**Kick-off: standard-size steering servo**

Our customer builds steering units for a large maker of radio-controlled off-road cars, which reopens prices every year. It needs a strong steering servo: one output shaft that turns to the angle the receiver commands. Plan for 20,000 a year at a works cost below €25, horn included.

**It must fit**
- a tray opening of 42.5 × 21 mm, with a slot 9 mm wide and 4 mm deep at the output end for the lead
- 30 mm of room below the mounting face and 28 mm above it, everything included
- four mounting holes on 48 × 10 mm
- horns with the standard 25-tooth, 5.9 mm spline and M3 centre screw
- the kit's light strut, which clips to a 4.8 mm ball on the output axis and pulls sideways with 10 N at most
- the keyed three-way receiver plug, 2.54 mm pitch: 6 V, 3 A at most

**It must do, at 6 V**
- 1.1 N m at stall and 0.37 N m for good; 16 W at stall
- 60 degrees in 0.11 s
- 1.9 kg for good on a rod at least 18 mm from the axis
- 90 degrees for a pulse of 1 to 2 ms, and at least 80 degrees each way for longer settings
- free play at the horn below 0.5 degrees
- survive a blocked wheel

Mass with horn: below 80 g. It works in dust and splashes, not under water, in air of 0 to 40 °C. Owners must be able to replace worn drive pieces with hex keys.

We make small geared drives. Two limits: our grinders take no bore under 3 mm, and assembly is by hand at a bench, so everything should go in straight from above or below.

# The design

## What 1.1 N m asks of a 21 mm body

The horn's hole is at 19.7 mm, so stall puts 1.1 / 0.0197 = 56 N on the rod. Sixty degrees in 0.11 s is 545 degrees a second, or 91 rpm.

The opening leaves room for a 17 mm motor with a wall round it. One of that size gives 7.5 mN m at stall and runs at 18,700 rpm, so the reduction is 18,700 / 91 = 206. At about 92% a stage, four stages return 7.5 mN m × 206 × 0.72 = 1.1 N m. It draws 2.7 A, inside the receiver's 3 A.

| Choice | Taken | Alternative | Why the alternative loses |
|---|---|---|---|
| Reduction | four stages | three, the last still 3.3:1 | the first two become 7.9:1; an 11-tooth pinion of module 0.3 then needs a 26 mm wheel in a 21 mm opening |
| Motor | brushed, coreless | brushless | six power switches instead of four, and rotor sensing, on a small board and against the price |
| Body | aluminium middle, nylon covers | all nylon | the wall round the motor alone costs about 16 K at 1.8 W, and does not spread the heat |
| | | all milled aluminium | ears, bosses and gear room become machining time |
| Output gear | moulded metal | turned and hobbed | the stop lug interrupts the turned face, and wheel and spline each need cutting |
| Angle sensor | potentiometer | magnetic | needs a magnet and a second small board under the gear |

## Folding 206:1 onto two axes

The stages are 12:48, 11:49, 10:35 and 10:33. The first three share a centre distance of 9 mm, so the gears fold back and forth between the motor's axis and one pin. The last runs at 10.75 mm. Above the deck the whole train takes 9.5 mm of height.

The second wheel is a hat. It turns over a bridge in the deck that spans the motor pinion and holds the second gear's pin, so motor and gear share one axis.

Tooth load at stall decides the metals (form factor about 0.3, friction losses left out to be safe):
- Second wheel: 18 N / (1.5 × 0.3 × 0.3) = 133 MPa. Brass carries it.
- Third wheel: 67 N / (2 × 0.4 × 0.3) = 280 MPa. That is near brass's yield, so it is case-hardened steel, as is the output gear.

The steel pinions run on fixed, hardened 2 mm pins. We cannot grind bores that small, so they are reamed to 2.015 mm and lapped by hand after hardening. The last mesh bends its pin to about 430 MPa (142 N × 5.35 × 4.35 / 9.7 mm, over 0.785 mm³), and the mesh above it adds about 55; hardened bearing steel carries that.

## Holding the output from inside its gear

The upper bearing, 6 × 10 × 3, sits in the cover. The lower, 6 × 12 × 3, sits inside the output gear on a fixed post of the deck. This saves height and leaves a way up through the post for the potentiometer's shaft.

The bearings' centres are 8.2 mm apart. With the rod in the horn's hole, level with the arm's top, and the tooth force of 142 N added at its worst:
- upper: 56 × 18.0 / 8.2 + 35 = 158 N, of 218 N static
- lower: 56 × 9.8 / 8.2 + 106 = 173 N, of 295 N static

The post's foot bends under 173 N × 3.6 mm = 0.62 N m. Six gussets tie it to the deck. I estimate 35 MPa there, to be tested.

The horn's arm, 3 mm thick and about 9.2 mm wide at the hub, sees 56 N × 13.9 mm / 42 mm³ = 19 MPa, so it can be moulded.

## Getting the motor's heat out

After 2 s of stall the controller cuts the current to a third, and the loss falls from 16 W to 16 / 9 = 1.8 W. The motor lies in a 17.1 mm aluminium seat, 12.5 mm long, with thermal compound. Five sawn grooves add surface outside.

The plain outer wall is about 25 cm². In still air, at 10 W/m²K, it alone would run some 70 K above the air. Grooves, covers and the car's own wind lower that. In 40 °C air the case could reach 110 °C and burn a hand, so a temperature sensor on the board, beside the ledge of the case, makes the controller cut the current at 65 °C, where metal starts to burn at a touch. Held there, the plain wall alone would leave 0.37 × √(25 / 70) = 0.22 N m; whether grooves, covers and wind bring back the 0.37 has to be tested.

## Reading the angle without loading the sensor

Moulded seats never line up perfectly. A nylon cross-slide key joins the potentiometer to the output gear: it slides one way in the gear, and the shaft slides the other way in the key. Both pairs of flats grip, so no angle is lost.

A lug on the output gear meets blocks in the cover at 95 degrees each way. The controller stops at 88. At stall the lug presses with 1.1 / 0.00625 = 176 N on about 3.8 mm², or 46 MPa on the nylon.

## Materials and processes at 20,000 a year

| Pieces | Material | Process, and what it asks |
|---|---|---|
| Middle case | aluminium 6063-T6 | extruded, sawn, milled from both ends; one constant section |
| Gear cover, bottom cover, deck, horn | PA6-GF30 | injection moulded; draft and even walls |
| Motor pinion, first and second wheels | brass C360 | turned, hobbed |
| Three pinions, third wheel | 16MnCr5 | turned, hobbed, case-hardened |
| Output gear | 16MnCr5 | metal injection moulded, hardened, ground at its bearing seats |
| Three pin bushes | brass C360 | turned, knurled |
| Potentiometer key | PA6 | injection moulded |
| Ball stud screw | 23MnB4 | cold-headed, thread rolled, ball turned |
| Lead grommet | NBR | moulded |
| Board | FR4 | etched, placed, reflowed |
| Label, board pad | PET, foam | die-cut |

Bought: motor, potentiometer, bearings, O-ring, pins, screws, plug.

## Board and wires

The board lies in the bay beside the motor, pressed against a ledge by foam. Two motor wires and three potentiometer wires have enough slack to be soldered with the board beside the case. The flat three-core lead leaves through a squeezed grommet. No wire crosses a moving joint.

## Bench order and gear changes

1. Motor and potentiometer are screwed under the deck, and the deck is lowered into the case and screwed down.
2. Pins, first gear, second gear, output gear and third gear go in from above, then the cover with its four M2 screws.
3. Board, grommet and bottom cover go on from below; then label, horn and ball stud.

The ears belong to the cover, so to change a gear the owner first takes the servo out of its tray, then removes the ball stud, the horn and the four top screws. Motor and wiring stay in the case.

## Against the brief

- **Opening and lead slot:** met; body 41.8 × 20.6 mm, grommet 7.6 mm wide and 3.1 mm proud.
- **Height:** met; 26.7 mm below the mounting face, 24.8 mm above.
- **Mounting holes, spline, M3 screw, ball, plug:** met; 48 × 10 mm, 25 teeth on 5.92 mm, M3, 4.8 mm, keyed three-way at 2.54 mm.
- **Strut's 10 N:** met; it adds 28 N to the upper bearing, 186 N in all. With the rod at 15 mm the sum at full stall would be 224 N against 218 N, so each arm has only the hole at 19.7 mm; at the brief's 18 mm the sum is 61 × 18.0 / 8.2 + 35 + 28 = 197 N.
- **1.1 N m at stall:** not shown; the sum only just reaches it, on an estimated 92% a stage. It has to be measured, also with cold grease at 0 °C; if it falls short, the motor must give more within 3 A. With the rod at 10 mm the upper bearing would see about 276 N against 218 N; as the horn has no hole there, the small bearing can stay. For other horns the instructions ask for the rod at 18 mm or more and no higher than this arm's top, as each millimetre up adds 61 / 8.2 = 7.4 N.
- **0.37 N m for good, blocked wheel, 40 °C air:** to be tested for temperature, and for the torque that the heat cut-back leaves. At 65 °C the servo must shed 70 / 25 = 2.8 times what the plain wall does in still air, if grooves, covers and wind fall short of that, it needs more cooling surface or a motor with less loss.
- **1.9 kg on the rod:** open with the lasting torque, as it takes all of it; 18.6 N × 19.7 mm = 0.37 N m.
- **Speed:** not shown; 0.11 s at the motor's running speed, with nothing left for the run-up. A move from rest has to be worked out with the rotor's inertia; if it is too slow, a faster motor is needed that keeps the stall torque within 3 A.
- **6 V, 3 A, 16 W:** met; 2.7 A at stall, 16 W, and the controller cuts each pulse at 2.8 A, in a reversal too.
- **Travel:** met; 90 degrees for 1 to 2 ms, 88 each way at most.
- **Free play:** missed; about 0.6 degrees against 0.5. The teeth give 0.32, pins and bearings the rest. Tighter teeth would bind in moulded seats. Those of the last mesh must be machined after moulding, so that its teeth can lose over half of their 0.21 degrees (0.03 mm of backlash at 8.25 mm). The output gear's teeth are moulded too; whether they run true enough for that has to be measured.
- **Mass:** met; about 70 g, of which the motor is 21 g.
- **Dust and splashes:** to be tested. Shaft and lead have rubber seals; the cover joints are plain spigots.
- **Hex keys:** met for the output gear and the three gears before it. Missed for the motor pinion, which is pressed on the motor. The motor's screws have hex sockets and let it out from below, but its wires are soldered. They need a plug at the board, so that a new motor can bring its pinion in; room for a plug that carries 2.7 A has to be worked out.
- **Straight assembly:** met.
- **Works cost:** not costed; that must be done before release, with 60,000 pinion bores a year to lap by hand. The brushed motor, potentiometer, extruded case, moulded covers and moulded output gear serve it.

Not yet in the model below; both hold up its release:
1. Closer last mesh, play measured.
2. Plug for the motor's wires.

The tests and sums named above must also be done before release, among them the heat cut-back on a blocked servo and the works cost.

design.py (build123d, millimetres) builds the pieces and their assembly, and ends with product, the parts list, where each made piece names the folder of its shop programs. Its other words: bodies: what moves as one, the first standing still; joins: how the copies of a body hold; joints: a tree, each at 0 in the pose drawn; stops: copies that meet at the end of a range; couples: gears, screws, belts and cables; cables: drawn only; order: each copy with the way it comes from, and how far; show: about six seconds of the product at work; yearly: how many are made in a year; spec: the ratings, loads, sizes and flows of such a product; drives: what moves each axis; tools: tool points with their payload; tolerances: datums, sizes and fits that matter, by piece. Part 1 of 2:

FILE: design.py
"""Standard-size digital coreless servo with a finned aluminium middle case."""

import functools
import math
from collections import namedtuple

from build123d import *


UP = (Align.CENTER, Align.CENTER, Align.MIN)
DOWN = (Align.CENTER, Align.CENTER, Align.MAX)

# ---- The body. Case, covers, deck and grommet have their origin under the middle of the base.
LENGTH, WIDTH, CORNER_R = 41.8, 20.6, 2.2
SCREW_X, SCREW_Y = 18.25, WIDTH / 2 - CORNER_R  # the case screws stand at the centres of the corners
CORNERS = [(sx * SCREW_X, sy * SCREW_Y) for sx in (-1, 1) for sy in (-1, 1)]
BASE_TOP, SEAM = 3.0, 23.8  # the joints between the three sections of the case
SCREW_D, SCREW_HOLE_D, RECESS_R = 2.0, 2.3, 2.5
COVER_SCREW, BASE_SCREW = 12, 5  # lengths
WALL, DRAFT, CORE_DRAFT, LEAD_IN, BLEND = 1.2, 1.0, 0.5, 0.3, 0.4

# ---- Gear train: four spur stages, 206 to 1
# The teeth's backlash is 0.3 degrees at the horn, and 0.6 with the play of pins and bearings; it takes up the scatter of the moulded seats.
Gear = namedtuple("Gear", "module teeth shift width backlash")
PRESSURE_ANGLE, BACKLASH, SLOW_PINION_BACKLASH = 20, 0.02, 0.01  # off each gear's teeth; less off the last two pinions, whose tips are narrow
MOTOR_PINION, WHEEL_1 = Gear(0.3, 12, 0.45, 2.2, BACKLASH), Gear(0.3, 48, -0.45, 1.2, BACKLASH)
PINION_1, WHEEL_2 = Gear(0.3, 11, 0.45, 2.2, BACKLASH), Gear(0.3, 49, -0.45, 1.5, BACKLASH)
PINION_2, WHEEL_3 = Gear(0.4, 10, 0.4, 2.4, SLOW_PINION_BACKLASH), Gear(0.4, 35, -0.4, 2.0, BACKLASH)
PINION_3, OUTPUT_WHEEL = Gear(0.5, 10, 0.4, 4.0, SLOW_PINION_BACKLASH), Gear(0.5, 33, -0.4, 3.6, BACKLASH)
STAGES = [(MOTOR_PINION, WHEEL_1), (PINION_1, WHEEL_2), (PINION_2, WHEEL_3), (PINION_3, OUTPUT_WHEEL)]
RATIOS = [wheel.teeth / pinion.teeth for pinion, wheel in STAGES]
AXIS_B = 0.0  # gears 1 and 3
AXIS_A = AXIS_B - PINION_3.module * (PINION_3.teeth + OUTPUT_WHEEL.teeth) / 2  # the output
AXIS_C = AXIS_B + PINION_1.module * (PINION_1.teeth + WHEEL_2.teeth) / 2  # the motor and gear 2
PIN_D, PIN_B_LENGTH, PIN_C_LENGTH = 2.0, 13.0, 8.0  # h5, a push fit in the H7 bushes
SLIP, PRESS, PLASTIC_PRESS = 0.01, 0.02, 0.04  # on the diameter
GEAR_PLAY = 0.015  # of a gear on its pin: the bore is too small to grind, so it is reamed, and lapped by hand once it is hard and its wheel is on
END_PLAY, PILOT_PLAY, PASS_ROOM, TIP_ROOM = 0.1, 0.03, 0.1, 0.3  # at each face, a side, for a gear on its way in, and round the teeth
SEAT_POSITION, SEAT_BAND, BEARING_SEAT_BAND = 0.11, 0.04, 0.05  # the moulded seats that set the gears' centres: the zone of each axis, and each way on their diameters
EDGE = 0.15  # chamfer where a wall is too thin for the full lead-in
HUB_1_D, HUB_2_D, HUB_3_D = 2.8, 3.2, 4.0  # the wheels' bores, on the pinions' spigots
HAT_D, HAT_HOLLOW_D, HAT_HOLLOW, HAT_ROOF = 9.6, 7.8, 3.6, 1.9
BUSH_D, BUSH_LENGTH, BUSH_FLANGE_D, BUSH_FLANGE = 3.2, 1.4, 4.2, 0.3

# ---- Motor
MOTOR_D, MOTOR_LENGTH, MOTOR_CAP_D, MOTOR_CAP = 17.0, 20.0, 12.0, 2.0
MOTOR_PILOT_D, MOTOR_PILOT, MOTOR_SHAFT_D, MOTOR_SHAFT = 5.0, 1.0, 2.0, 3.5
MOTOR_SCREW_Y, MOTOR_SCREW_D, MOTOR_SCREW, MOTOR_THREAD = 5.5, 1.6, 4.0, 3.0
MOTOR_SCREWS = [(AXIS_C, side * MOTOR_SCREW_Y) for side in (-1, 1)]
MOTOR_TAB_ANGLE, MOTOR_TAB_R = 150, 7.0
KNURL_RIDGES, KNURL_D, KNURL_WIDTH = 8, 2.05, 0.06  # the motor is ordered with a straight knurl on its shaft's end

# ---- Potentiometer
POT_D, POT_FLATS, POT_HEIGHT, POT_PLATE, POT_PILOT_D, POT_PILOT = 11.0, 9.8, 4.0, 0.8, 4.0, 1.0
POT_SHAFT_D, POT_SHAFT_FLATS, POT_SCREW_Y, POT_SCREW_D, POT_SCREW, POT_BOSS_R = 2.5, 1.6, 6.7, 1.4, 5.0, 1.65
POT_PIN_Y, POT_PIN, PAD_PITCH = 3.5, 2.0, 2.0
KEY_FLATS, KEY_WIDTH, KEY_CORNER_R, KEY_LENGTH, KEY_GATE_FLAT = 4.3, 3.6, 0.6, 2.3, 0.3
KEY_FLOAT, KEY_GRIP, KEY_SLOT_GRIP = 0.1, 0.06, 0.08  # each way, across the outer flats, and across the slot, which the outer grip opens a little

# ---- Gear deck
DECK_SOLE, DECK_BOTTOM, DECK_TOP, RIM_TOP = 20.3, 21.5, 23.1, 25.1  # the sole thickens the plate everywhere but over the motor
REBATE_R, REBATE_END, RIM_INNER_R, SPIGOT_PLAY = 9.25, 10.4, 8.2, 0.1  # the oval in which deck, board and covers register
SOLE_GAP, MOTOR_ROOM_R = 9.0, 8.7
DECK_SCREW_X, DECK_SCREW_Y, DECK_SCREW_SEAT, DECK_NOTCH = 0.8, 7.4, 21.8, 3.5  # M1.6x4 like the motor's, but with low heads, as gear 1 runs over them
DECK_SCREWS = [(AXIS_A - DECK_SCREW_Y, 0), (DECK_SCREW_X, -DECK_SCREW_Y), (DECK_SCREW_X, DECK_SCREW_Y)]
BRIDGE_R, BRIDGE_NECK_R, BRIDGE_ROOF, BRIDGE_SHOULDER, BRIDGE_TOP, BRIDGE_PIN_DEPTH = 3.6, 2.3, 25.3, 26.5, 28.6, 2.0
POST_SHOULDER_R, GATE_FLAT = 3.7, 0.6
GUSSET_ANGLES, GUSSET_WIDTH, GUSSET_TOP = (58, 100, 142), 1.2, 24.7  # to each side of the post

# ---- Output shaft and its bearings
# At stall, with the rod in the horn's hole, the lower bearing carries 175 N of its static 295, and the upper one 160 of its 218.
Bearing = namedtuple("Bearing", "bore outside width ring")
LOWER, UPPER = Bearing(6.0, 12.0, 3.0, 0.85), Bearing(6.0, 10.0, 3.0, 0.45)
LOWER_Z, UPPER_Z, OUTPUT_PLAY = 25.2, 33.4, 0.15
LOWER_SEAT_D = LOWER.outside - 0.008  # tolerance M5: the thin ring is held, and keeps its running play
OUTPUT_Z, OUTPUT_WHEEL_Z, JOURNAL_TOP, JOURNAL_NOSE, OUTPUT_TOP = 25.3, 26.9, 39.3, 0.5, 43.3
OUTPUT_HUB_D, SHOULDER_D, JOURNAL_D, RELIEF_D, RELIEF = 14.2, 6.6, UPPER.bore - SLIP, 10.4, 0.3
SPLINE_TEETH, SPLINE_D, SPLINE_ROOT_D, SPLINE_LAND = 25, 5.92, 5.4, 0.1  # the standard 25-tooth servo spline
HORN_THREAD_D, HORN_THREAD_DEPTH, OUTPUT_CORE_D, OUTPUT_CORE_TOP = 3.0, 6.0, 3.0, 33.5
LUG_FROM, LUG_TO, LUG_ANGLE, LUG_HEIGHT = 5.2, 7.3, 20, 2.4  # the stop lug on the wheel's face
TRAVEL, COMMANDED = 95, 88  # each way: to the stops, and as far as the controller goes
SEAL_CORD, SEAL_ROOM_R, SEAL_ROOM = 0.8, 3.65, 1.1

# ---- Heights of the gears, gear 3 standing on gear 1 and gear 2 on the deck's bridge
MOTOR_PINION_Z = DECK_BOTTOM + MOTOR_SHAFT - MOTOR_PINION.width
GEAR_1_Z = DECK_TOP + BUSH_FLANGE + END_PLAY
GEAR_3_Z = GEAR_1_Z + WHEEL_1.width + PINION_1.width + END_PLAY
GEAR_3_TOP = GEAR_3_Z + PINION_3.width + WHEEL_3.width
PINION_2_Z = BRIDGE_TOP + END_PLAY
GEAR_2_Z = PINION_2_Z - HAT_HOLLOW
CEILING = GEAR_3_TOP + END_PLAY + BUSH_FLANGE
KEY_Z = LOWER_Z + LOWER.width + RELIEF

# ---- Gear cover
ROOF, ROOF_LEVEL_TO, ROOF_R, ROOF_EDGE_R = 34.6, -8.0, 215.0, 0.5
SEAT_OUTPUT_END, SEAT_MOTOR_END = 33.4, 32.0
EAR_BOTTOM, EAR_THICK, EAR_WIDTH, EAR_TIP, EAR_BOW, EAR_CORNER_R = 26.7, 2.5, 19.0, 27.2, 0.7, 1.0
MOUNT_X, MOUNT_Y, MOUNT_D, MOUNT_SLOT = 48.0, 10.0, 4.4, 3.0  # the standard servo's mounting pattern
RIB_WIDTH, RIB_HEIGHT, EAR_ROOT_R = 1.8, 2.1, 0.6
PLATEAU_R, PLATEAU_TOP, PLATEAU_END, PLATEAU_END_WIDTH, RAMP_X, RAMP_SLOPE = 9.2, 35.6, 3.2, 14.0, 1.3, 0.7
BOSS_R, BOSS_TOP, NECK_R, NECK_TOP, BOSS_EDGE_R, BOSS_ROOT_R = 6.5, 37.6, 5.4, 39.0, 0.5, 0.8
PAD_X, PAD_TOP, PAD_SLOPE, PAD_HEIGHT, PAD_FLANK = 4.0, 36.3, 7.0, 2.3, 30.0
PAD_LENGTH, PAD_BACK, PAD_FRONT, PAD_BOW, PAD_CORNER_R = 11.2, 17.2, 12.6, 0.4, 1.0
LABEL_LENGTH, LABEL_INSET, LABEL_THICK, LABEL_FRONT_R = 8.4, 0.3, 0.15, 3.0
GEAR_ROOM_R, CEILING_LEVEL_TO, CEILING_SLOPE, CORNER_POST_R, STOP_BOTTOM = 8.85, 7.5, 0.135, 3.6, 30.8
STOP_BLOCK, BUSH_BOSS_R, COVER_STEP = 5.0, 3.0, RIM_TOP + 0.2

# ---- Middle case
GROOVES, GROOVE_BOTTOM, GROOVE_WIDTH, GROOVE_PITCH = 5, 8.5, 1.3, 2.4
GROOVE_FLOOR_R, GROOVE_MOTOR_R, SAW_D = 9.5, 10.8, 16.0
PATCH_FROM, PATCH_TO, PATCH_BOTTOM, PATCH_TOP, PATCH_DEPTH, PATCH_CUTTER_D = 5.0, 14.4, 6.2, 20.7, 0.4, 6.0
BAND_TOP, BAND_DEPTH = GROOVE_BOTTOM - GROOVE_PITCH + GROOVE_WIDTH, 0.2  # the case steps in under its lowest fin
BAY_R, BAY_END, BAY_CORNER_R, SCREW_RIB_R, MOTOR_SEAT_D, DECK_THREAD = 8.6, -0.8, 1.0, 1.5, 17.1, 3.2
TOP_THREAD, BASE_THREAD = 4.4, 4.0  # the upper threads run out into the top groove, the lower ones are blind
SOLDER_ROOM, SOLDER_ROOM_WIDTH, SOLDER_ROOM_END_D = 1.5, 15.0, 10.0  # above the board, at the foot of the web between bay and motor

# ---- Bottom cover, board and grommet
BASE_EDGE_R, BASE_SEAT, BASE_NOTCH_R = 0.6, 1.4, 2.0
BOARD_Z, BOARD_THICK, BOARD_R, BOARD_END, BOARD_PLAY = 7.0, 0.8, 9.1, 0.2, 0.2
FOAM_X, FOAM_Z, FOAM_SIDE, FOAM_THICK = AXIS_A + 1.8, 1.6, 8.0, 6.0  # under the controller, whose body squeezes it by a quarter
LIP_GAP_FROM, LIP_GAP_TO = 0.0, 15.2  # the lip is open beside the motor
WIRE_D, NOTCH_WIDTH, NOTCH_HEIGHT = 1.4, 6.0, 3.1
GROMMET_WIDTH, GROMMET_INNER_X, GROMMET_OUTER_X = 7.6, -18.3, -24.0
GROMMET_SQUEEZE, LEAD_GRIP = 0.5, 0.1  # the bottom cover squeezes the grommet onto the lead
LEAD_Z = BASE_TOP + NOTCH_HEIGHT / 2
# Wire holes in the board, whose origin lies on the output axis
LEAD_PADS = [(-3.65, k * PAD_PITCH) for k in (-1, 0, 1)]  # ground, supply, signal
POT_PADS = [(-1.2, 5.4 + k * PAD_PITCH) for k in (-1, 0, 1)]  # 3.3 V, wiper, ground
MOTOR_PADS = [(9.2, k * 3.5) for k in (1, -1)]
WIRE_HOLE_D, MOTOR_WIRE_D, POT_WIRE_D, LOOP_R, LOOP_Y = 0.9, 1.0, 0.8, 3.9, -3.0

# ---- Horn and its screw
HORN_ANGLE, HORN_REACH, ARM_ROOT, ARM_TIP, ARM_TIP_R, ARM_THICK, ARM_EDGE_R = -39.5, 24.2, 9.3, 7.8, 3.4, 3.0, 0.4
HORN_Z, HUB_HEIGHT, HUB_LENGTH, HUB_WIDTH, HUB_END, HUB_STEP = 40.0, 5.1, 11.6, 11.8, 10.0, 0.4
ARM_BOTTOM = HUB_HEIGHT - HUB_STEP - ARM_THICK
HORN_HOLE_R, HORN_HOLE_D = 19.7, 1.5  # one hole an arm: a rod further in would overload the upper bearing
SPLINE_GRIP = 0.005  # a thumb pushes the horn on, with about 30 N
FLANGE_D, FLANGE, STUD_NECK_D, BALL_D, BALL_Z, STUD_TOP = 6.4, 0.7, 3.0, 4.8, 5.4, 7.1  # the ball takes a standard 4.8 ball link
STUD_SOCKET, STUD_SOCKET_DEPTH, STUD_LENGTH = 2.0, 2.0, 6.0
STUD_Z = HORN_Z + HUB_HEIGHT - FLANGE

# ---- Lead and plug: the keyed three-way J-type plug of model receivers, for 0.64 square pins at 2.54
COIL_X, COIL_Y, COIL_R, COIL_PITCH, COIL_TURNS, COIL_FROM = -34.2, -12.9, 11.2, 1.5, 4, 225
PLUG_LENGTH, PLUG_WIDTH, PLUG_THICK, PLUG_PITCH, PLUG_KEY = 14.0, 7.8, 2.6, 2.54, 0.9
WINDOW_FROM, WINDOW_TO, LATCH_ROOT, CONTACT, CONTACT_LENGTH = 3.1, 5.0, 8.4, 1.6, 11.0
PLUG_PLACE = Pos(-18.3, -32.5, 0) * Rot(0, 0, 135.5) * Rot(0, -17, 0)


# ================================================================ shared outlines
def level(z):
    return Plane.XY.offset(z)


def plan(inset=0.0):
    """The body's outline: straight sides, bowed ends and round corners about the case screws."""
    bow = LENGTH / 2 - CORNER_R - SCREW_X
    with BuildSketch(mode=Mode.PRIVATE) as outline:
        with BuildLine():
            Line((-SCREW_X, -SCREW_Y), (SCREW_X, -SCREW_Y))
            ThreePointArc((SCREW_X, -SCREW_Y), (SCREW_X + bow, 0), (SCREW_X, SCREW_Y))
            Line((SCREW_X, SCREW_Y), (-SCREW_X, SCREW_Y))
            ThreePointArc((-SCREW_X, SCREW_Y), (-SCREW_X - bow, 0), (-SCREW_X, -SCREW_Y))
        make_face()
        offset(amount=CORNER_R - inset)
    return outline.sketch


def oval(radius, longer=0.0):
    """An oval from the output axis to the motor end, longer by so much at each end."""
    with BuildSketch(mode=Mode.PRIVATE) as outline:
        with Locations(((AXIS_A + REBATE_END) / 2, 0)):
            SlotCenterToCenter(REBATE_END - AXIS_A + 2 * longer, 2 * radius)
    return outline.sketch


def flatted(d, flats):
    with BuildSketch(mode=Mode.PRIVATE) as outline:
        Circle(d / 2)
        Rectangle(d + 1, flats, mode=Mode.INTERSECT)
    return outline.sketch


def tip_d(gear):
    return gear.module * (gear.teeth + 2 + 2 * gear.shift)


def root_d(gear):
    return gear.module * (gear.teeth - 2.5 + 2 * gear.shift)


def polar(radius, angle, x=0.0):
    return x + radius * math.cos(angle), radius * math.sin(angle)


def gear_outline(gear):
    """Involute teeth, the first on +x."""
    pressure = math.radians(PRESSURE_ANGLE)
    pitch_r = gear.module * gear.teeth / 2
    base_r, root_r, tip_r = pitch_r * math.cos(pressure), root_d(gear) / 2, tip_d(gear) / 2
    thickness = gear.module * (math.pi / 2 + 2 * gear.shift * math.tan(pressure)) - gear.backlash

    def half_angle(r):
        roll = math.acos(min(base_r / r, 1))
        return thickness / (2 * pitch_r) + math.tan(pressure) - pressure - math.tan(roll) + roll

    foot_r = max(base_r, root_r)
    radii = [foot_r + (tip_r - foot_r) * (k / 4) ** 1.5 for k in range(5)]
    step, edges = 2 * math.pi / gear.teeth, []
    for n in range(gear.teeth):
        rise, fall = ([polar(r, n * step + side * half_angle(r)) for r in radii] for side in (-1, 1))
        left, right, following = (polar(root_r, n * step + a) for a in (-half_angle(root_r), half_angle(root_r), step - half_angle(root_r)))
        edges += [Edge.make_spline(rise), Edge.make_three_point_arc(rise[-1], polar(tip_r, n * step), fall[-1]), Edge.make_spline(fall[::-1])]
        edges.append(Edge.make_three_point_arc(right, polar(root_r, (n + 0.5) * step), following))
        if root_r < base_r:
            edges += [Edge.make_line(left, rise[0]), Edge.make_line(fall[0], right)]
    return Face(Wire(edges))


def spline_outline(grip=0.0):
    """V teeth with a small land at tip and root, the first on +x."""
    step, land = 2 * math.pi / SPLINE_TEETH, SPLINE_LAND / SPLINE_D
    corners = [(SPLINE_D, -land), (SPLINE_D, land), (SPLINE_ROOT_D, step / 2 - land), (SPLINE_ROOT_D, step / 2 + land)]
    with BuildSketch(mode=Mode.PRIVATE) as outline:
        Polygon(*[polar((d - grip) / 2, n * step + angle) for n in range(SPLINE_TEETH) for d, angle in corners], align=None)
    return outline.sketch


def turned(points, x=0.0):
    """The solid that a half section of (radius, z) points sweeps about an upright axis at x."""
    with BuildPart(mode=Mode.PRIVATE) as solid:
        with BuildSketch(Plane.XZ):
            Polygon(*[(x + r, z) for r, z in points], align=None)
        revolve(axis=Axis((x, 0, 0), (0, 0, 1)))
    return solid.part


def bore(d, length, lower=EDGE, upper=EDGE):
    """A through hole from z = 0, chamfered at both mouths."""
    r = d / 2
    return turned([(0, 0), (r + lower, 0), (r, lower), (r, length - upper), (r + upper, length), (0, length)])


def lean(height, degrees=CORE_DRAFT):
    return height * math.tan(math.radians(degrees))


# ================================================================ gear cover
def roof_z(x):
    return ROOF - ROOF_R + math.sqrt(ROOF_R**2 - (x - ROOF_LEVEL_TO) ** 2)


def seat_z(x):
    return SEAT_OUTPUT_END if x < 0 else SEAT_MOTOR_END


PAD_PLANE = Plane(Pos(PAD_X, 0, PAD_TOP) * Rot(0, PAD_SLOPE, 0))


def pad_outline(inset=0.0, length=None):
    """The top of the label pad, which narrows toward the motor end."""
    with BuildSketch(mode=Mode.PRIVATE) as outline:
        with BuildLine():
            Line((0, PAD_BACK / 2), (0, -PAD_BACK / 2))
            SagittaArc((0, -PAD_BACK / 2), (PAD_LENGTH, -PAD_FRONT / 2), -PAD_BOW)
            SagittaArc((PAD_LENGTH, -PAD_FRONT / 2), (PAD_LENGTH, PAD_FRONT / 2), -PAD_BOW)
            SagittaArc((PAD_LENGTH, PAD_FRONT / 2), (0, PAD_BACK / 2), -PAD_BOW)
        make_face()
        if inset:
            offset(amount=-inset, kind=Kind.INTERSECTION)
        if length:
            Rectangle(2 * length, WIDTH, mode=Mode.INTERSECT)
        fillet(outline.vertices().group_by(Axis.X)[-1], LABEL_FRONT_R if length else PAD_CORNER_R)
        fillet(outline.vertices().group_by(Axis.X)[0], PAD_CORNER_R)
    return outline.sketch


def ear_outline():
    """Both ears, with their slotted holes."""
    corner = EAR_TIP - EAR_BOW
    with BuildSketch(mode=Mode.PRIVATE) as outline:
        with BuildLine():
            Line((-corner, -EAR_WIDTH / 2), (corner, -EAR_WIDTH / 2))
            ThreePointArc((corner, -EAR_WIDTH / 2), (EAR_TIP, 0), (corner, EAR_WIDTH / 2))
            Line((corner, EAR_WIDTH / 2), (-corner, EAR_WIDTH / 2))
            ThreePointArc((-corner, EAR_WIDTH / 2), (-EAR_TIP, 0), (-corner, -EAR_WIDTH / 2))
        make_face()
        fillet(outline.vertices(), EAR_CORNER_R)
        with GridLocations(MOUNT_X, MOUNT_Y, 2, 2):
            Circle(MOUNT_D / 2, mode=Mode.SUBTRACT)
        with GridLocations(MOUNT_X + MOUNT_D, MOUNT_Y, 2, 2):
            Rectangle(MOUNT_D, MOUNT_SLOT, mode=Mode.SUBTRACT)
        fillet([v for v in outline.vertices() if abs(v.X) > corner and abs(v.Y) < MOUNT_Y / 2 + MOUNT_SLOT], 0.3)
    return outline.sketch


def plateau():
    """The low table round the output, with its ramp down to the label pad."""
    run, half = PLATEAU_END - AXIS_A, PLATEAU_END_WIDTH / 2
    x, y = polar(PLATEAU_R, math.atan2(half, run) + math.acos(PLATEAU_R / math.hypot(run, half)), AXIS_A)
    with BuildPart(mode=Mode.PRIVATE) as table:
        with BuildSketch(level(ROOF - 0.6)):
            with BuildLine():
                Polyline((x, -y), (PLATEAU_END, -half), (PLATEAU_END, half), (x, y))
                ThreePointArc((x, y), (AXIS_A - PLATEAU_R, 0), (x, -y))
            make_face()
        extrude(amount=PLATEAU_TOP - ROOF + 0.6, taper=3 * DRAFT)
        with BuildSketch(Plane.XZ):
            Polygon((RAMP_X - 1, PLATEAU_TOP + RAMP_SLOPE), (RAMP_X + 3, PLATEAU_TOP - 3 * RAMP_SLOPE), (RAMP_X + 3, PLATEAU_TOP + RAMP_SLOPE), align=None)
        extrude(amount=WIDTH, both=True, mode=Mode.SUBTRACT)
        fillet(table.edges().group_by(Axis.Z)[-1], BLEND)
    return table.part


def label_pad():
    """The sloping pad, with bevelled flanks and a rounded edge."""
    with BuildPart(mode=Mode.PRIVATE) as pad:
        with BuildSketch(PAD_PLANE):
            add(pad_outline())
        extrude(amount=-PAD_HEIGHT, taper=-PAD_FLANK)
        fillet(pad.faces().filter_by(PAD_PLANE).sort_by(Axis.Z)[-1].edges(), BLEND)
    return pad.part


@functools.cache
def cover_skin():
    """The gear cover's outside."""
    ear_top = EAR_BOTTOM + EAR_THICK
    with BuildPart(mode=Mode.PRIVATE) as skin:
        with BuildSketch(level(EAR_BOTTOM)):
            add(plan())
        extrude(amount=ROOF - EAR_BOTTOM, taper=DRAFT)
        # the roof is level over the output and falls in an arc toward the motor end
        with BuildSketch(Plane.XZ):
            with BuildLine():
                RadiusArc((ROOF_LEVEL_TO, ROOF), (EAR_TIP, roof_z(EAR_TIP)), ROOF_R)
                Polyline((EAR_TIP, roof_z(EAR_TIP)), (EAR_TIP, NECK_TOP), (ROOF_LEVEL_TO, NECK_TOP), (ROOF_LEVEL_TO, ROOF))
            make_face()
        extrude(amount=WIDTH, both=True, mode=Mode.SUBTRACT)
        fillet([e for e in skin.edges() if e.bounding_box().min.Z > ear_top and e.bounding_box().size.Y < WIDTH - 1], ROOF_EDGE_R)
        with BuildSketch(level(SEAM)):
            add(plan())
        extrude(amount=EAR_BOTTOM - SEAM)
        # ears and their ribs
        with BuildSketch(level(EAR_BOTTOM)):
            add(ear_outline())
        extrude(amount=EAR_THICK)
        roots = skin.edges().filter_by_position(Axis.Z, ear_top - 0.01, ear_top + 0.01).filter_by_position(Axis.X, -LENGTH / 2, LENGTH / 2)
        fillet([e for e in roots if e.length > MOUNT_Y], EAR_ROOT_R)
        with BuildSketch(Plane.XZ):
            toe, heel = EAR_TIP - 0.5, LENGTH / 2 - 0.3
            Polygon((-toe, ear_top), (toe, ear_top), (heel, ear_top + RIB_HEIGHT), (-heel, ear_top + RIB_HEIGHT), align=None)
        extrude(amount=RIB_WIDTH / 2, both=True)
        add(plateau())
        add(label_pad())
        # two rings round the output shaft
        for radius, bottom, top in ((BOSS_R, PLATEAU_TOP, BOSS_TOP), (NECK_R, BOSS_TOP, NECK_TOP)):
            with Locations((AXIS_A, 0, bottom)):
                Cone(radius, radius - lean(top - bottom, 5), top - bottom, align=UP)
            fillet(skin.edges().group_by(Axis.Z)[-1], BOSS_EDGE_R)
        fillet([e for e in skin.edges().filter_by(GeomType.CIRCLE) if math.isclose(e.radius, BOSS_R)], BOSS_ROOT_R)
        for x, y in CORNERS:
            with Locations((x, y, seat_z(x))):
                Cone(RECESS_R, RECESS_R + lean(3, 3), 3, align=UP, mode=Mode.SUBTRACT)
    return skin.part


def cover_keys():
    """Two ribs that drop into the notches of the deck's rim and place the cover lengthwise."""
    with BuildPart(mode=Mode.PRIVATE) as keys:
        with BuildSketch(level(SEAM)):
            with Locations(*[(DECK_SCREW_X, side * WIDTH / 2) for side in (-1, 1)]):
                Rectangle(DECK_NOTCH + 2 * lean(SEAM - DECK_SCREW_SEAT) - SLIP, WIDTH - 2 * RIM_INNER_R)
        extrude(amount=CEILING - SEAM, taper=-CORE_DRAFT)
        chamfer(keys.edges().group_by(Axis.Z)[0], LEAD_IN)
    return keys.part


@functools.cache
def cover_room():
    """The gear room and its seats, as the mould's core forms them."""
    rim_r, seat_r, bearing_top = REBATE_R - SPIGOT_PLAY, (UPPER.outside - PLASTIC_PRESS) / 2, UPPER_Z + UPPER.width
    with BuildPart(mode=Mode.PRIVATE) as room:
        with BuildSketch(level(COVER_STEP)):
            add(oval(GEAR_ROOM_R))
        extrude(amount=CEILING - COVER_STEP, taper=CORE_DRAFT)
        fillet(room.edges().group_by(Axis.Z)[-1], BLEND)
        with BuildSketch(Plane.XZ):
            Polygon((CEILING_LEVEL_TO, CEILING), (EAR_TIP, CEILING - CEILING_SLOPE * (EAR_TIP - CEILING_LEVEL_TO)), (EAR_TIP, CEILING), align=None)
        extrude(amount=WIDTH, both=True, mode=Mode.SUBTRACT)
        # the step fits the long sides of the deck's rim, and clears its ends and its top
        with BuildSketch(level(SEAM)):
            add(oval(rim_r, SPIGOT_PLAY))
        extrude(amount=COVER_STEP - SEAM)
        with BuildSketch(level(SEAM)):
            add(oval(rim_r + LEAD_IN, SPIGOT_PLAY))
        extrude(amount=LEAD_IN, taper=45)
        add(cover_keys(), mode=Mode.SUBTRACT)
        # plateau and pad are cored out to an even wall
        add(turned([(seat_r + WALL, CEILING), (PLATEAU_R - 1.4, CEILING), (PLATEAU_R - 1.5, PLATEAU_TOP - WALL), (seat_r + WALL + 0.1, PLATEAU_TOP - WALL)], AXIS_A))
        with BuildSketch(PAD_PLANE.offset(-WALL)):
            add(pad_outline(inset=0.8))
        extrude(amount=-PAD_HEIGHT - 0.3, taper=-PAD_SLOPE - 3)
        with Locations((AXIS_C, 0, CEILING)):
            Cone(BUSH_BOSS_R, BUSH_BOSS_R + lean(3, 2), 3, align=UP, mode=Mode.SUBTRACT)
        # posts under the screw seats, and the two blocks that the output's lug meets flat
        with Locations(*[(x, y, STOP_BOTTOM) for x, y in CORNERS]):
            Cone(CORNER_POST_R, CORNER_POST_R + lean(4, DRAFT), 4, align=UP, mode=Mode.SUBTRACT)
        with BuildSketch(level(STOP_BOTTOM)):
            slant, inner, outer = math.tan(math.radians(TRAVEL + LUG_ANGLE / 2 - 90)), UPPER.outside / 2 + LEAD_IN, WIDTH / 2
            Polygon((AXIS_A + inner * slant, inner), (AXIS_A + STOP_BLOCK, inner), (AXIS_A + STOP_BLOCK, outer), (AXIS_A + outer * slant, outer), align=None)
            mirror(about=Plane.XZ)
        extrude(amount=PLATEAU_TOP - STOP_BOTTOM, mode=Mode.SUBTRACT)
        # seats of the bearing, the O-ring and the two bushes
        add(turned([(0, CEILING), (seat_r + EDGE, CEILING), (seat_r, CEILING + LEAD_IN), (seat_r, bearing_top), (SEAL_ROOM_R, bearing_top),
                    (SEAL_ROOM_R, bearing_top + SEAL_ROOM), (UPPER.bore / 2 + EDGE, bearing_top + SEAL_ROOM), (UPPER.bore / 2 + EDGE, NECK_TOP), (0, NECK_TOP)], AXIS_A))
        r, depth = (BUSH_D - PLASTIC_PRESS) / 2, CEILING + BUSH_LENGTH + PRESS
        for x in (AXIS_B, AXIS_C):
            add(turned([(0, CEILING), (r + EDGE, CEILING), (r, CEILING + LEAD_IN), (r, depth), (0, depth)], x))
    return room.part


def screw_hole(x, y, bottom, top):
    """A cored hole for a case screw, widest at the bottom."""
    return Pos(x, y, bottom) * Solid.make_cone(SCREW_HOLE_D / 2 + lean(top - bottom), SCREW_HOLE_D / 2, top - bottom)


def make_gear_cover():
    with BuildPart() as cover:
        add(cover_skin())
        add(cover_room(), mode=Mode.SUBTRACT)
        add([screw_hole(x, y, SEAM, seat_z(x)) for x, y in CORNERS], mode=Mode.SUBTRACT)
    return cover.part


def make_label():
    with BuildPart() as label:
        with BuildSketch():
            add(pad_outline(LABEL_INSET, LABEL_LENGTH))
        extrude(amount=LABEL_THICK)
    return label.part


# ================================================================ middle case
def case_section(seat_d=MOTOR_SEAT_D):
    """The extrusion: a bay for board and potentiometer, with a rib for one of the deck's screws, and a round seat for the motor."""
    with BuildSketch(mode=Mode.PRIVATE) as bay:
        add(oval(BAY_R))
        with Locations((BAY_END, 0)):
            Rectangle(LENGTH, WIDTH, align=(Align.MIN, Align.CENTER), mode=Mode.SUBTRACT)
        with Locations((DECK_SCREWS[0][0] - SCREW_RIB_R, 0)):
            SlotCenterToCenter(2 * SCREW_RIB_R, 2 * SCREW_RIB_R, mode=Mode.SUBTRACT)
        fillet(bay.vertices().group_by(Axis.X)[-1], BAY_CORNER_R)
        fillet(bay.vertices().group_by(Axis.X)[0], BAY_CORNER_R / 2)
    with BuildSketch(mode=Mode.PRIVATE) as section:
        add(plan())
        add(bay.sketch, mode=Mode.SUBTRACT)
        with Locations((AXIS_C, 0)):
            Circle(seat_d / 2, mode=Mode.SUBTRACT)
    return section.sketch


def run_out(cutter_d, depth):
    """How far a round cutter's arc runs along the side until it has reached that depth."""
    return math.sqrt(cutter_d * depth - depth**2)


def saw_ends():
    """Where the slitting saw stops, so that the grooves run out at the patch: its x on the long sides, and its angle round the motor."""
    x, y = PATCH_TO - AXIS_C, WIDTH / 2
    reach, centre = math.hypot(x, y), GROOVE_MOTOR_R + SAW_D / 2
    angle = math.atan2(y, x) - math.acos((centre**2 + reach**2 - SAW_D**2 / 4) / (2 * centre * reach))
    return PATCH_FROM + 0.4 - run_out(SAW_D, WIDTH / 2 - GROOVE_FLOOR_R), angle


def groove_outline():
    """What the saw sweeps: once round the bay, and once round the motor end."""
    x, angle = saw_ends()
    bay, motor = GROOVE_FLOOR_R + SAW_D / 2, GROOVE_MOTOR_R + SAW_D / 2
    with BuildSketch(mode=Mode.PRIVATE) as sweep:
        SlotArc(Edge.make_three_point_arc(polar(motor, -angle, AXIS_C), polar(motor, 0, AXIS_C), polar(motor, angle, AXIS_C)), SAW_D)
        SlotArc(Edge.make_three_point_arc((AXIS_A, bay), (AXIS_A - bay, 0), (AXIS_A, -bay)), SAW_D)
        with Locations(*[((AXIS_A + x) / 2, side * bay) for side in (-1, 1)]):
            SlotCenterToCenter(x - AXIS_A, SAW_D)
    return sweep.sketch


def make_middle_case():
    with BuildPart() as case:
        with BuildSketch(level(BASE_TOP)):
            add(case_section())
        extrude(amount=SEAM - BASE_TOP)
        # rebates for the deck above, and for board and bottom cover below
        for face, floor in ((SEAM, DECK_SOLE), (BASE_TOP, BOARD_Z + BOARD_THICK)):
            with BuildSketch(level(face)):
                add(oval(REBATE_R))
            extrude(amount=floor - face, mode=Mode.SUBTRACT)
            with BuildSketch(level(face)):
                add(oval(REBATE_R + LEAD_IN))
            extrude(amount=math.copysign(LEAD_IN, floor - face), taper=45, mode=Mode.SUBTRACT)
        # the web is cut back from the board, clear of the motor wires' solder joints
        with BuildSketch(level(BOARD_Z + BOARD_THICK)):
            with Locations((BAY_END, 0)):
                SlotOverall(SOLDER_ROOM_WIDTH, SOLDER_ROOM_END_D, rotation=90)
        extrude(amount=SOLDER_ROOM, mode=Mode.SUBTRACT)
        # the lead-in of the motor's seat, and M1.6 threads for the deck
        with Locations((AXIS_C, 0, DECK_SOLE)):
            Cone(MOTOR_SEAT_D / 2, MOTOR_SEAT_D / 2 + LEAD_IN, LEAD_IN, align=DOWN, mode=Mode.SUBTRACT)
        with Locations(*[(x, y, DECK_SOLE) for x, y in DECK_SCREWS]):
            Cylinder(MOTOR_SCREW_D / 2, DECK_THREAD, align=DOWN, mode=Mode.SUBTRACT)
        # the band under the fins
        with BuildSketch(level(BASE_TOP)):
            add(plan(-BAND_DEPTH))
            add(plan(BAND_DEPTH), mode=Mode.SUBTRACT)
        extrude(amount=BAND_TOP - BASE_TOP, mode=Mode.SUBTRACT)
        # the lead's notch
        with Locations((-LENGTH / 2, 0, BASE_TOP)):
            Box(4, NOTCH_WIDTH, NOTCH_HEIGHT, align=UP, mode=Mode.SUBTRACT)
        # M2 threads for both covers
        for z, depth in ((BASE_TOP, BASE_THREAD), (SEAM - TOP_THREAD, TOP_THREAD)):
            with Locations(*[(x, y, z) for x, y in CORNERS]):
                Cylinder(SCREW_D / 2, depth, align=UP, mode=Mode.SUBTRACT)
        # cooling fins
        with BuildSketch(*[level(GROOVE_BOTTOM + k * GROOVE_PITCH) for k in range(GROOVES)]):
            add(groove_outline())
        extrude(amount=GROOVE_WIDTH, mode=Mode.SUBTRACT)
        # the sunk patch beside the motor
        with BuildSketch(level(PATCH_BOTTOM)):
            with Locations(*[((PATCH_FROM + PATCH_TO) / 2, side * (WIDTH / 2 - PATCH_DEPTH + PATCH_CUTTER_D / 2)) for side in (-1, 1)]):
                SlotCenterToCenter(PATCH_TO - PATCH_FROM - 2 * run_out(PATCH_CUTTER_D, PATCH_DEPTH), PATCH_CUTTER_D)
        extrude(amount=PATCH_TOP - PATCH_BOTTOM, mode=Mode.SUBTRACT)
    return case.part


# ================================================================ bottom cover, deck, grommet, board
def make_bottom_cover():
    with BuildPart() as lid:
        with BuildSketch(level(BASE_TOP)):
            add(plan(BAND_DEPTH))
        extrude(amount=-BASE_TOP, taper=2 * DRAFT)
        fillet(lid.edges().group_by(Axis.Z)[0], BASE_EDGE_R)
        # the lip registers in the case and keeps the board from dropping
        with BuildSketch(level(BASE_TOP)):
            add(oval(REBATE_R - SPIGOT_PLAY))
        extrude(amount=BOARD_Z - BOARD_PLAY - BASE_TOP, taper=DRAFT)
        with BuildSketch(level(BOARD_Z)):
            add(oval(RIM_INNER_R))
        extrude(amount=WALL - BOARD_Z, taper=DRAFT, mode=Mode.SUBTRACT)
        fillet(lid.edges().filter_by_position(Axis.Z, WALL - 0.01, WALL + 0.01).filter_by(Plane.XY), BLEND)
        with BuildSketch(level(BASE_TOP)):
            with Locations(((LIP_GAP_FROM + LIP_GAP_TO) / 2, 0)):
                Rectangle(LIP_GAP_TO - LIP_GAP_FROM, WIDTH)
            with Locations((-LENGTH / 2, 0)):
                Rectangle(10, GROMMET_WIDTH + 0.2)
        extrude(amount=BOARD_Z, taper=-DRAFT, mode=Mode.SUBTRACT)
        # a low seat marks the place of the foam pad
        with BuildSketch(level(WALL)):
            with Locations((FOAM_X, 0)):
                RectangleRounded(FOAM_SIDE + 1, FOAM_SIDE + 1, 1.5)
        extrude(amount=FOAM_Z - WALL, taper=30)
        # screw heads lie in the corners
        with BuildSketch(level(BASE_SEAT)):
            with GridLocations(2 * (SCREW_X + BASE_NOTCH_R), 2 * (SCREW_Y + BASE_NOTCH_R), 2, 2):
                RectangleRounded(4 * BASE_NOTCH_R, 4 * BASE_NOTCH_R, BASE_NOTCH_R)
        extrude(amount=-BASE_SEAT, taper=-2 * DRAFT, mode=Mode.SUBTRACT)
        with Locations(*CORNERS):
            Cylinder(SCREW_HOLE_D / 2, BASE_TOP, align=UP, mode=Mode.SUBTRACT)
    return lid.part


@functools.cache
def deck_underside():
    """The holes that the deck's mould cores from below."""
    r, pilot = POT_SHAFT_D / 2 + 0.1, POT_PILOT_D / 2 + PILOT_PLAY
    boss_bottom, hole_r = DECK_SOLE - POT_HEIGHT, 0.4 * POT_SCREW_D
    with BuildPart(mode=Mode.PRIVATE) as holes:
        add(turned([(0, DECK_SOLE), (pilot + LEAD_IN, DECK_SOLE), (pilot, DECK_SOLE + LEAD_IN), (pilot, DECK_SOLE + POT_PILOT + 0.1),
                    (r + lean(6), DECK_SOLE + POT_PILOT + 0.1), (r, LOWER_Z + LOWER.width), (0, LOWER_Z + LOWER.width)], AXIS_A))
        pilot = MOTOR_PILOT_D / 2 + PILOT_PLAY
        add(turned([(0, DECK_BOTTOM), (pilot + LEAD_IN, DECK_BOTTOM), (pilot, DECK_BOTTOM + LEAD_IN), (pilot, DECK_TOP), (pilot - lean(2, 2), BRIDGE_ROOF), (0, BRIDGE_ROOF)], AXIS_C))
        with Locations(*[(AXIS_A, side * POT_SCREW_Y, boss_bottom) for side in (-1, 1)]):
            Cone(hole_r + lean(POT_HEIGHT), hole_r, POT_SCREW - POT_PLATE + 0.6, align=UP)
    return holes.part


def gear_1_room(room):
    """What gear 1 sweeps as it slides down its pin, with so much room round its teeth."""
    r = tip_d(WHEEL_1) / 2 + room
    return Pos(AXIS_B, 0, DECK_TOP) * Solid.make_cone(r, r + lean(6), 6)


def bearing_post():
    """The post of the lower bearing, with gussets that tie its foot to the rim."""
    r, top = (LOWER.bore - SLIP) / 2, LOWER_Z + LOWER.width - END_PLAY
    with BuildPart(mode=Mode.PRIVATE) as post:
        add(turned([(0, DECK_TOP), (POST_SHOULDER_R + BLEND, DECK_TOP), (POST_SHOULDER_R + 0.1, DECK_TOP + BLEND), (POST_SHOULDER_R, LOWER_Z), (r, LOWER_Z), (r, top - LEAD_IN), (r - LEAD_IN, top), (0, top)], AXIS_A))
        with BuildSketch(level(DECK_TOP)):
            with Locations(*[Location((AXIS_A, 0), side * angle) for angle in GUSSET_ANGLES for side in (-1, 1)]):
                Rectangle(WIDTH, GUSSET_WIDTH, align=(Align.MIN, Align.CENTER))
            add(oval(RIM_INNER_R + BLEND), mode=Mode.INTERSECT)
        extrude(amount=GUSSET_TOP - DECK_TOP)
        add(gear_1_room(TIP_ROOM), mode=Mode.SUBTRACT)
    return post.part


def make_gear_deck():
    bush_r, pin_r, pin_floor, neck_top_r = (BUSH_D - PLASTIC_PRESS) / 2, PIN_D / 2, BRIDGE_TOP - BRIDGE_PIN_DEPTH, BRIDGE_NECK_R - 0.1
    with BuildPart() as deck:
        # the bridge over the motor pinion is cut back where gear 1 runs
        add(turned([(0, DECK_TOP), (BRIDGE_R, DECK_TOP), (BRIDGE_R - 0.1, BRIDGE_SHOULDER - 0.5), (BRIDGE_R - 0.6, BRIDGE_SHOULDER), (0, BRIDGE_SHOULDER)], AXIS_C))
        add(gear_1_room(TIP_ROOM), mode=Mode.SUBTRACT)
        # its neck carries pin C, and is cut back only so far that gear 1 passes on its way in
        add(turned([(0, BRIDGE_ROOF), (BRIDGE_NECK_R, BRIDGE_ROOF), (neck_top_r, BRIDGE_TOP), (0, BRIDGE_TOP)], AXIS_C))
        add(gear_1_room(PASS_ROOM), mode=Mode.SUBTRACT)
        add(turned([(0, pin_floor), (pin_r, pin_floor), (pin_r, BRIDGE_TOP - LEAD_IN), (pin_r + EDGE, BRIDGE_TOP), (0, BRIDGE_TOP)], AXIS_C), mode=Mode.SUBTRACT)
        # plate and rim
        with BuildSketch(level(DECK_BOTTOM)):
            add(oval(REBATE_R - SPIGOT_PLAY))
        extrude(amount=DECK_TOP - DECK_BOTTOM)
        with BuildSketch(level(DECK_TOP)):
            add(oval(REBATE_R - SPIGOT_PLAY))
            add(oval(RIM_INNER_R), mode=Mode.SUBTRACT)
            with Locations((REBATE_END + RIM_INNER_R - GATE_FLAT, 0)):  # the rim keeps its wall behind the gate's flat
                Rectangle(WALL, WIDTH, align=(Align.MIN, Align.CENTER))
            add(oval(REBATE_R - SPIGOT_PLAY), mode=Mode.INTERSECT)
        extrude(amount=RIM_TOP - DECK_TOP, taper=CORE_DRAFT)
        floor = deck.faces().filter_by(Plane.XY).filter_by_position(Axis.Z, DECK_TOP - 0.01, DECK_TOP + 0.01).sort_by(SortBy.AREA)[-1]
        fillet(floor.outer_wire().edges(), BLEND)
        # the sole stands on the rebate's floor, on both sides of the motor
        with BuildSketch(level(DECK_BOTTOM)):
            add(oval(REBATE_R - SPIGOT_PLAY))
            with Locations((AXIS_C, 0)):
                Circle(MOTOR_ROOM_R, mode=Mode.SUBTRACT)
                Rectangle(SOLE_GAP, WIDTH, mode=Mode.SUBTRACT)
        extrude(amount=DECK_SOLE - DECK_BOTTOM, taper=5 * DRAFT)
        # a flat keeps the gate's stub off the rebate
        with Locations((REBATE_END + REBATE_R - SPIGOT_PLAY - GATE_FLAT, 0, DECK_SOLE)):
            Box(1, WIDTH, 6, align=(Align.MIN, Align.CENTER, Align.MIN), mode=Mode.SUBTRACT)
        add(bearing_post())
        # bosses for the potentiometer's screws
        with Locations(*[(AXIS_A, side * POT_SCREW_Y, DECK_SOLE) for side in (-1, 1)]):
            Cone(POT_BOSS_R - lean(POT_HEIGHT, DRAFT), POT_BOSS_R, POT_HEIGHT, align=DOWN)
        add(deck_underside(), mode=Mode.SUBTRACT)
        # the bush's seat; pin B stands on the sole under it
        add(turned([(0, DECK_BOTTOM), (bush_r, DECK_BOTTOM), (bush_r, DECK_TOP - LEAD_IN), (bush_r + EDGE, DECK_TOP), (0, DECK_TOP)], AXIS_B), mode=Mode.SUBTRACT)
        # the deck's screws lie sunk in three notches of the rim
        with BuildSketch(level(DECK_SCREW_SEAT)):
            for x, y in DECK_SCREWS:
                with Locations(Location((x, y), math.copysign(90, y) if y else 180)):
                    SlotCenterPoint((DECK_NOTCH, 0), (0, 0), DECK_NOTCH)
        extrude(amount=RIM_TOP - DECK_SCREW_SEAT, taper=-CORE_DRAFT, mode=Mode.SUBTRACT)
        with Locations(*[(x, y, DECK_SOLE) for x, y in DECK_SCREWS + MOTOR_SCREWS]):
            Cylinder(MOTOR_SCREW_D / 2 + 0.1, DECK_TOP - DECK_SOLE, align=UP, mode=Mode.SUBTRACT)
    return deck.part


def lead_slot(start, end):
    """The way of the flat lead through its grommet."""
    with BuildPart(mode=Mode.PRIVATE) as slot:
        with BuildSketch(Plane.YZ.offset(start)):
            with Locations((0, LEAD_Z)):
                SlotOverall(3 * WIRE_D - LEAD_GRIP, WIRE_D - LEAD_GRIP)
        extrude(amount=end - start)
    return slot.part


def make_lead_grommet():
    """Drawn free, a little taller than its notch.."""
    outside, half = BAND_DEPTH - LENGTH / 2, GROMMET_WIDTH / 2
    with BuildPart() as grommet:
        with BuildSketch(level(LEAD_Z)):
            with Locations(((outside + GROMMET_INNER_X) / 2, 0)):
                Rectangle(GROMMET_INNER_X - outside, GROMMET_WIDTH)
            add(oval(REBATE_R), mode=Mode.INTERSECT)
            with Locations(((outside + GROMMET_INNER_X) / 2, 0)):
                Rectangle(GROMMET_INNER_X - outside, NOTCH_WIDTH)
            Polygon((outside, -half), (outside, half), (outside - 1, half), (GROMMET_OUTER_X, NOTCH_WIDTH / 2), (GROMMET_OUTER_X, -NOTCH_WIDTH / 2), (outside - 1, -half), align=None)
        extrude(amount=(NOTCH_HEIGHT + GROMMET_SQUEEZE) / 2, both=True)
        add(lead_slot(GROMMET_OUTER_X, GROMMET_INNER_X), mode=Mode.SUBTRACT)
    return grommet.part


def make_board_pad():
    """Foam that presses the board up against its ledge, drawn free.."""
    with BuildPart() as pad:
        with BuildSketch():
            RectangleRounded(FOAM_SIDE, FOAM_SIDE, 1)
        extrude(amount=FOAM_THICK)
    return pad.part


def make_control_board():
    with BuildPart() as board:
        with BuildSketch():
            Circle(BOARD_R)
            Rectangle(BOARD_END - AXIS_A, 2 * BOARD_R, align=(Align.MIN, Align.CENTER))
            with Locations(*LEAD_PADS, *POT_PADS, *MOTOR_PADS):
                Circle(WIRE_HOLE_D / 2, mode=Mode.SUBTRACT)
        extrude(amount=BOARD_THICK)
    return board.part


# ================================================================ gears
def wheel(gear, bore_d, mouth=EDGE):
    with BuildPart() as disc:
        extrude(gear_outline(gear), amount=gear.width, dir=(0, 0, 1))
        add(bore(bore_d, gear.width, mouth, mouth), mode=Mode.SUBTRACT)
    return disc.part


def tooth_lead_in(gear, z, inward):
    """What a chamfer takes off the ends of a pinion's teeth at its face z, so that they find their mesh."""
    r = tip_d(gear) / 2
    return turned([(r - 2 * LEAD_IN, z - inward * LEAD_IN), (r + LEAD_IN, z - inward * LEAD_IN), (r + LEAD_IN, z + 2 * inward * LEAD_IN)])


def pinion(gear, spigot_d, spigot):
    """Teeth from z = 0, and above them the spigot on which the wheel is pressed, knurled where the wheel is brass."""
    r, top = (spigot_d + PRESS) / 2, gear.width + spigot
    with BuildPart() as shaft:
        extrude(gear_outline(gear), amount=gear.width, dir=(0, 0, 1))
        add(tooth_lead_in(gear, 0, 1), mode=Mode.SUBTRACT)
        add(turned([(0, gear.width), (r, gear.width), (r, top - LEAD_IN), (r - EDGE / 2, top), (0, top)]))
        add(bore(PIN_D + GEAR_PLAY, top), mode=Mode.SUBTRACT)
    return shaft.part


def make_motor_pinion():
    """Its bore has the shaft's own size, so only the knurl's ridges bite: about 130 N presses it on, and its thin rim sees 170 MPa, about half its yield."""
    with BuildPart() as gear:
        add(wheel(MOTOR_PINION, MOTOR_SHAFT_D))
        add(tooth_lead_in(MOTOR_PINION, MOTOR_PINION.width, -1), mode=Mode.SUBTRACT)
    return gear.part


def make_first_wheel():
    return wheel(WHEEL_1, HUB_1_D)


def make_first_pinion():
    return pinion(PINION_1, HUB_1_D, WHEEL_1.width)


def make_second_wheel():
    """A hat, whose hollow clears the deck's bridge."""
    top = HAT_HOLLOW + HAT_ROOF
    with BuildPart() as hat:
        extrude(gear_outline(WHEEL_2), amount=WHEEL_2.width, dir=(0, 0, 1))
        add(turned([(0, WHEEL_2.width), (HAT_D / 2, WHEEL_2.width), (HAT_D / 2, top - LEAD_IN), (HAT_D / 2 - LEAD_IN, top), (0, top)]))
        add(turned([(0, 0), (HAT_HOLLOW_D / 2 + LEAD_IN, 0), (HAT_HOLLOW_D / 2, LEAD_IN), (HAT_HOLLOW_D / 2, HAT_HOLLOW), (HUB_2_D / 2, HAT_HOLLOW),
                    (HUB_2_D / 2, top - LEAD_IN), (HUB_2_D / 2 + LEAD_IN, top), (0, top)]), mode=Mode.SUBTRACT)
    return hat.part


def make_second_pinion():
    return pinion(PINION_2, HUB_2_D, HAT_ROOF)


def make_third_wheel():
    return wheel(WHEEL_3, HUB_3_D, LEAD_IN)


def make_third_pinion():
    return pinion(PINION_3, HUB_3_D, WHEEL_3.width)


Output = namedtuple("Output", "wheel wheel_top shoulder journal_top top seat relief pocket core")
OUT = Output(*(z - OUTPUT_Z for z in (OUTPUT_WHEEL_Z, OUTPUT_WHEEL_Z + OUTPUT_WHEEL.width, UPPER_Z - OUTPUT_PLAY, JOURNAL_TOP, OUTPUT_TOP,
                                      LOWER_Z + LOWER.width, KEY_Z, KEY_Z + KEY_LENGTH, OUTPUT_CORE_TOP)))  # heights above the output gear's lower face

def output_hollow(stock=0.0):
    """From below: the lower bearing's seat, a relief for its inner ring, the key's pocket, and a core hole that evens the wall."""
    seat, core = LOWER_SEAT_D / 2 - stock, OUTPUT_CORE_D / 2
    with BuildPart(mode=Mode.PRIVATE) as hollow:
        add(turned([(0, 0), (seat + LEAD_IN + stock, 0), (seat + stock / 4, LEAD_IN + stock), (seat, OUT.seat), (RELIEF_D / 2, OUT.seat), (RELIEF_D / 2, OUT.relief),
                    (core, OUT.relief), (core, OUT.pocket), (core - lean(4, DRAFT), OUT.core), (0, OUT.core)]))
        with BuildSketch(level(OUT.relief)):
            RectangleRounded(KEY_FLATS, KEY_WIDTH + 2 * KEY_FLOAT, KEY_CORNER_R)
        extrude(amount=KEY_LENGTH)
    return hollow.part


def output_body(stock=0.0):
    """Wheel, stop lug, journal and spline in one, as moulded; stock is left a side for grinding."""
    hub, shoulder, journal, tip = OUTPUT_HUB_D / 2, SHOULDER_D / 2, JOURNAL_D / 2, SPLINE_D / 2
    with BuildPart(mode=Mode.PRIVATE) as gear:
        with BuildSketch(level(OUT.journal_top)):
            add(spline_outline())
        extrude(amount=OUT.top - OUT.journal_top)
        add(turned([(tip - LEAD_IN - 0.1, OUT.top + 0.1), (tip + 0.1, OUT.top - LEAD_IN - 0.1), (tip + 0.1, OUT.top + 0.1)]), mode=Mode.SUBTRACT)
        add(turned([(0, 0), (hub - EDGE, 0), (hub, EDGE), (hub, OUT.wheel_top), (shoulder + lean(3), OUT.wheel_top), (shoulder, OUT.shoulder), (journal + 1.5 * stock, OUT.shoulder),
                    (journal + stock / 2, OUT.journal_top), (SPLINE_ROOT_D / 2 - 0.05, OUT.journal_top + JOURNAL_NOSE), (0, OUT.journal_top + JOURNAL_NOSE)]))
        extrude(level(OUT.wheel) * gear_outline(OUTPUT_WHEEL), amount=OUTPUT_WHEEL.width, dir=(0, 0, 1))
        with BuildSketch(level(OUT.wheel_top)) as lug:
            left, right = (math.radians(180 + side * LUG_ANGLE / 2) for side in (-1, 1))
            Polygon(polar(LUG_FROM, left), polar(LUG_TO, left), polar(LUG_TO, right), polar(LUG_FROM, right), align=None)
            fillet(lug.vertices(), EDGE)
        extrude(amount=LUG_HEIGHT)
    return gear.part


def make_output_gear():
    with BuildPart() as gear:
        add(output_body())
        add(output_hollow(), mode=Mode.SUBTRACT)
        with Locations((0, 0, OUT.top)):
            Hole(HORN_THREAD_D / 2, HORN_THREAD_DEPTH)
    return gear.part


def make_pin_bush():
    """The flange, from z = 0, takes the gear's thrust; the shank is knurled to bite into the nylon."""
    top = BUSH_FLANGE + BUSH_LENGTH
    with BuildPart() as bush:
        add(turned([(0, 0), (BUSH_FLANGE_D / 2, 0), (BUSH_FLANGE_D / 2, BUSH_FLANGE), (BUSH_D / 2, BUSH_FLANGE), (BUSH_D / 2, top - EDGE), (BUSH_D / 2 - EDGE, top), (0, top)]))
        add(bore(PIN_D, top, lower=LEAD_IN), mode=Mode.SUBTRACT)
    return bush.part


def make_potentiometer_key():
    """A cross-slide coupling: its flats slide one way in the output gear, and the shaft's flats the other way in its slot.
    Both pairs grip, so the potentiometer follows without play; greased, they slide at about 10 N. The shaft spreads the key to its full width."""
    with BuildPart() as key:
        with BuildSketch():
            RectangleRounded(KEY_FLATS + KEY_GRIP, KEY_WIDTH - KEY_SLOT_GRIP, KEY_CORNER_R)
        extrude(amount=KEY_LENGTH)
        chamfer(key.edges().group_by(Axis.Z)[-1], LEAD_IN)
        with BuildSketch():
            add(flatted(POT_SHAFT_D + 2 * KEY_FLOAT, POT_SHAFT_FLATS - KEY_SLOT_GRIP))
        extrude(amount=KEY_LENGTH, mode=Mode.SUBTRACT)
        chamfer(key.faces().sort_by(Axis.Z)[0].inner_wires()[0].edges(), LEAD_IN)
        # a flat keeps the gate's stub off the pocket's wall, so that the key floats
        with Locations((0, KEY_WIDTH / 2 - KEY_GATE_FLAT, 0)):
            Box(2 * KEY_FLATS, 1, KEY_LENGTH, align=(Align.CENTER, Align.MIN, Align.MIN), mode=Mode.SUBTRACT)
    return key.part


# ================================================================ horn
def horn_socket():
    with BuildPart(mode=Mode.PRIVATE) as socket:
        with BuildSketch():
            add(spline_outline(SPLINE_GRIP), rotation=-HORN_ANGLE)
        extrude(amount=OUTPUT_TOP - HORN_Z)
        Cone(SPLINE_D / 2 + 0.1, SPLINE_ROOT_D / 2 - 0.05, 0.4, align=UP)
    return socket.part


def make_horn():
    end, side = HUB_LENGTH / 2, HUB_END / 2
    with BuildPart() as horn:
        with BuildSketch(level(ARM_BOTTOM)) as arms:
            half = [(-HORN_REACH, ARM_TIP / 2), (-end + 1, ARM_ROOT / 2), (end - 1, ARM_ROOT / 2), (HORN_REACH, ARM_TIP / 2)]
            Polygon(*[(x, -y) for x, y in half], *half[::-1], align=None)
            fillet([v for v in arms.vertices() if abs(v.X) > HUB_LENGTH], ARM_TIP_R)
        extrude(amount=ARM_THICK, taper=DRAFT)
        fillet(horn.edges().group_by(Axis.Z)[-1], ARM_EDGE_R)
        # the barrel-shaped hub, drafted both ways from the arms' underside
        with BuildSketch(level(ARM_BOTTOM)) as hub:
            with BuildLine():
                ThreePointArc((-end, -side), (0, -HUB_WIDTH / 2), (end, -side))
                Line((end, -side), (end, side))
                ThreePointArc((end, side), (0, HUB_WIDTH / 2), (-end, side))
                Line((-end, side), (-end, -side))
            make_face()
            fillet(hub.vertices(), ARM_EDGE_R)
        extrude(amount=ARM_THICK + HUB_STEP, taper=DRAFT)
        extrude(hub.sketch, amount=-ARM_BOTTOM, taper=DRAFT)
        with Locations(*[(way * HORN_HOLE_R, 0, 0) for way in (-1, 1)]):
            Cylinder(HORN_HOLE_D / 2, HUB_HEIGHT, align=UP, mode=Mode.SUBTRACT)
        add(horn_socket(), mode=Mode.SUBTRACT)
        with Locations((0, 0, HUB_HEIGHT)):
            CounterBoreHole(HORN_THREAD_D / 2 + 0.1, FLANGE_D / 2 + 0.1, FLANGE, HUB_HEIGHT)
    return horn.part


def make_ball_stud_screw():
    """The horn screw: its flange, from z = 0, clamps the horn, and its head is a ball."""
    shank, neck = HORN_THREAD_D / 2, STUD_NECK_D / 2
    with BuildPart() as stud:
        with Locations((0, 0, BALL_Z)):
            Sphere(BALL_D / 2)
        split(bisect_by=level(STUD_TOP), keep=Keep.BOTTOM)
        add(turned([(0, -STUD_LENGTH), (shank - LEAD_IN, -STUD_LENGTH), (shank, LEAD_IN - STUD_LENGTH), (shank, 0), (FLANGE_D / 2, 0), (FLANGE_D / 2, FLANGE), (neck, FLANGE), (neck, BALL_Z), (0, BALL_Z)]))
        with BuildSketch(level(STUD_TOP)):
            RegularPolygon(STUD_SOCKET / 2, 6, major_radius=False)
        extrude(amount=-STUD_SOCKET_DEPTH, mode=Mode.SUBTRACT)
    return stud.part
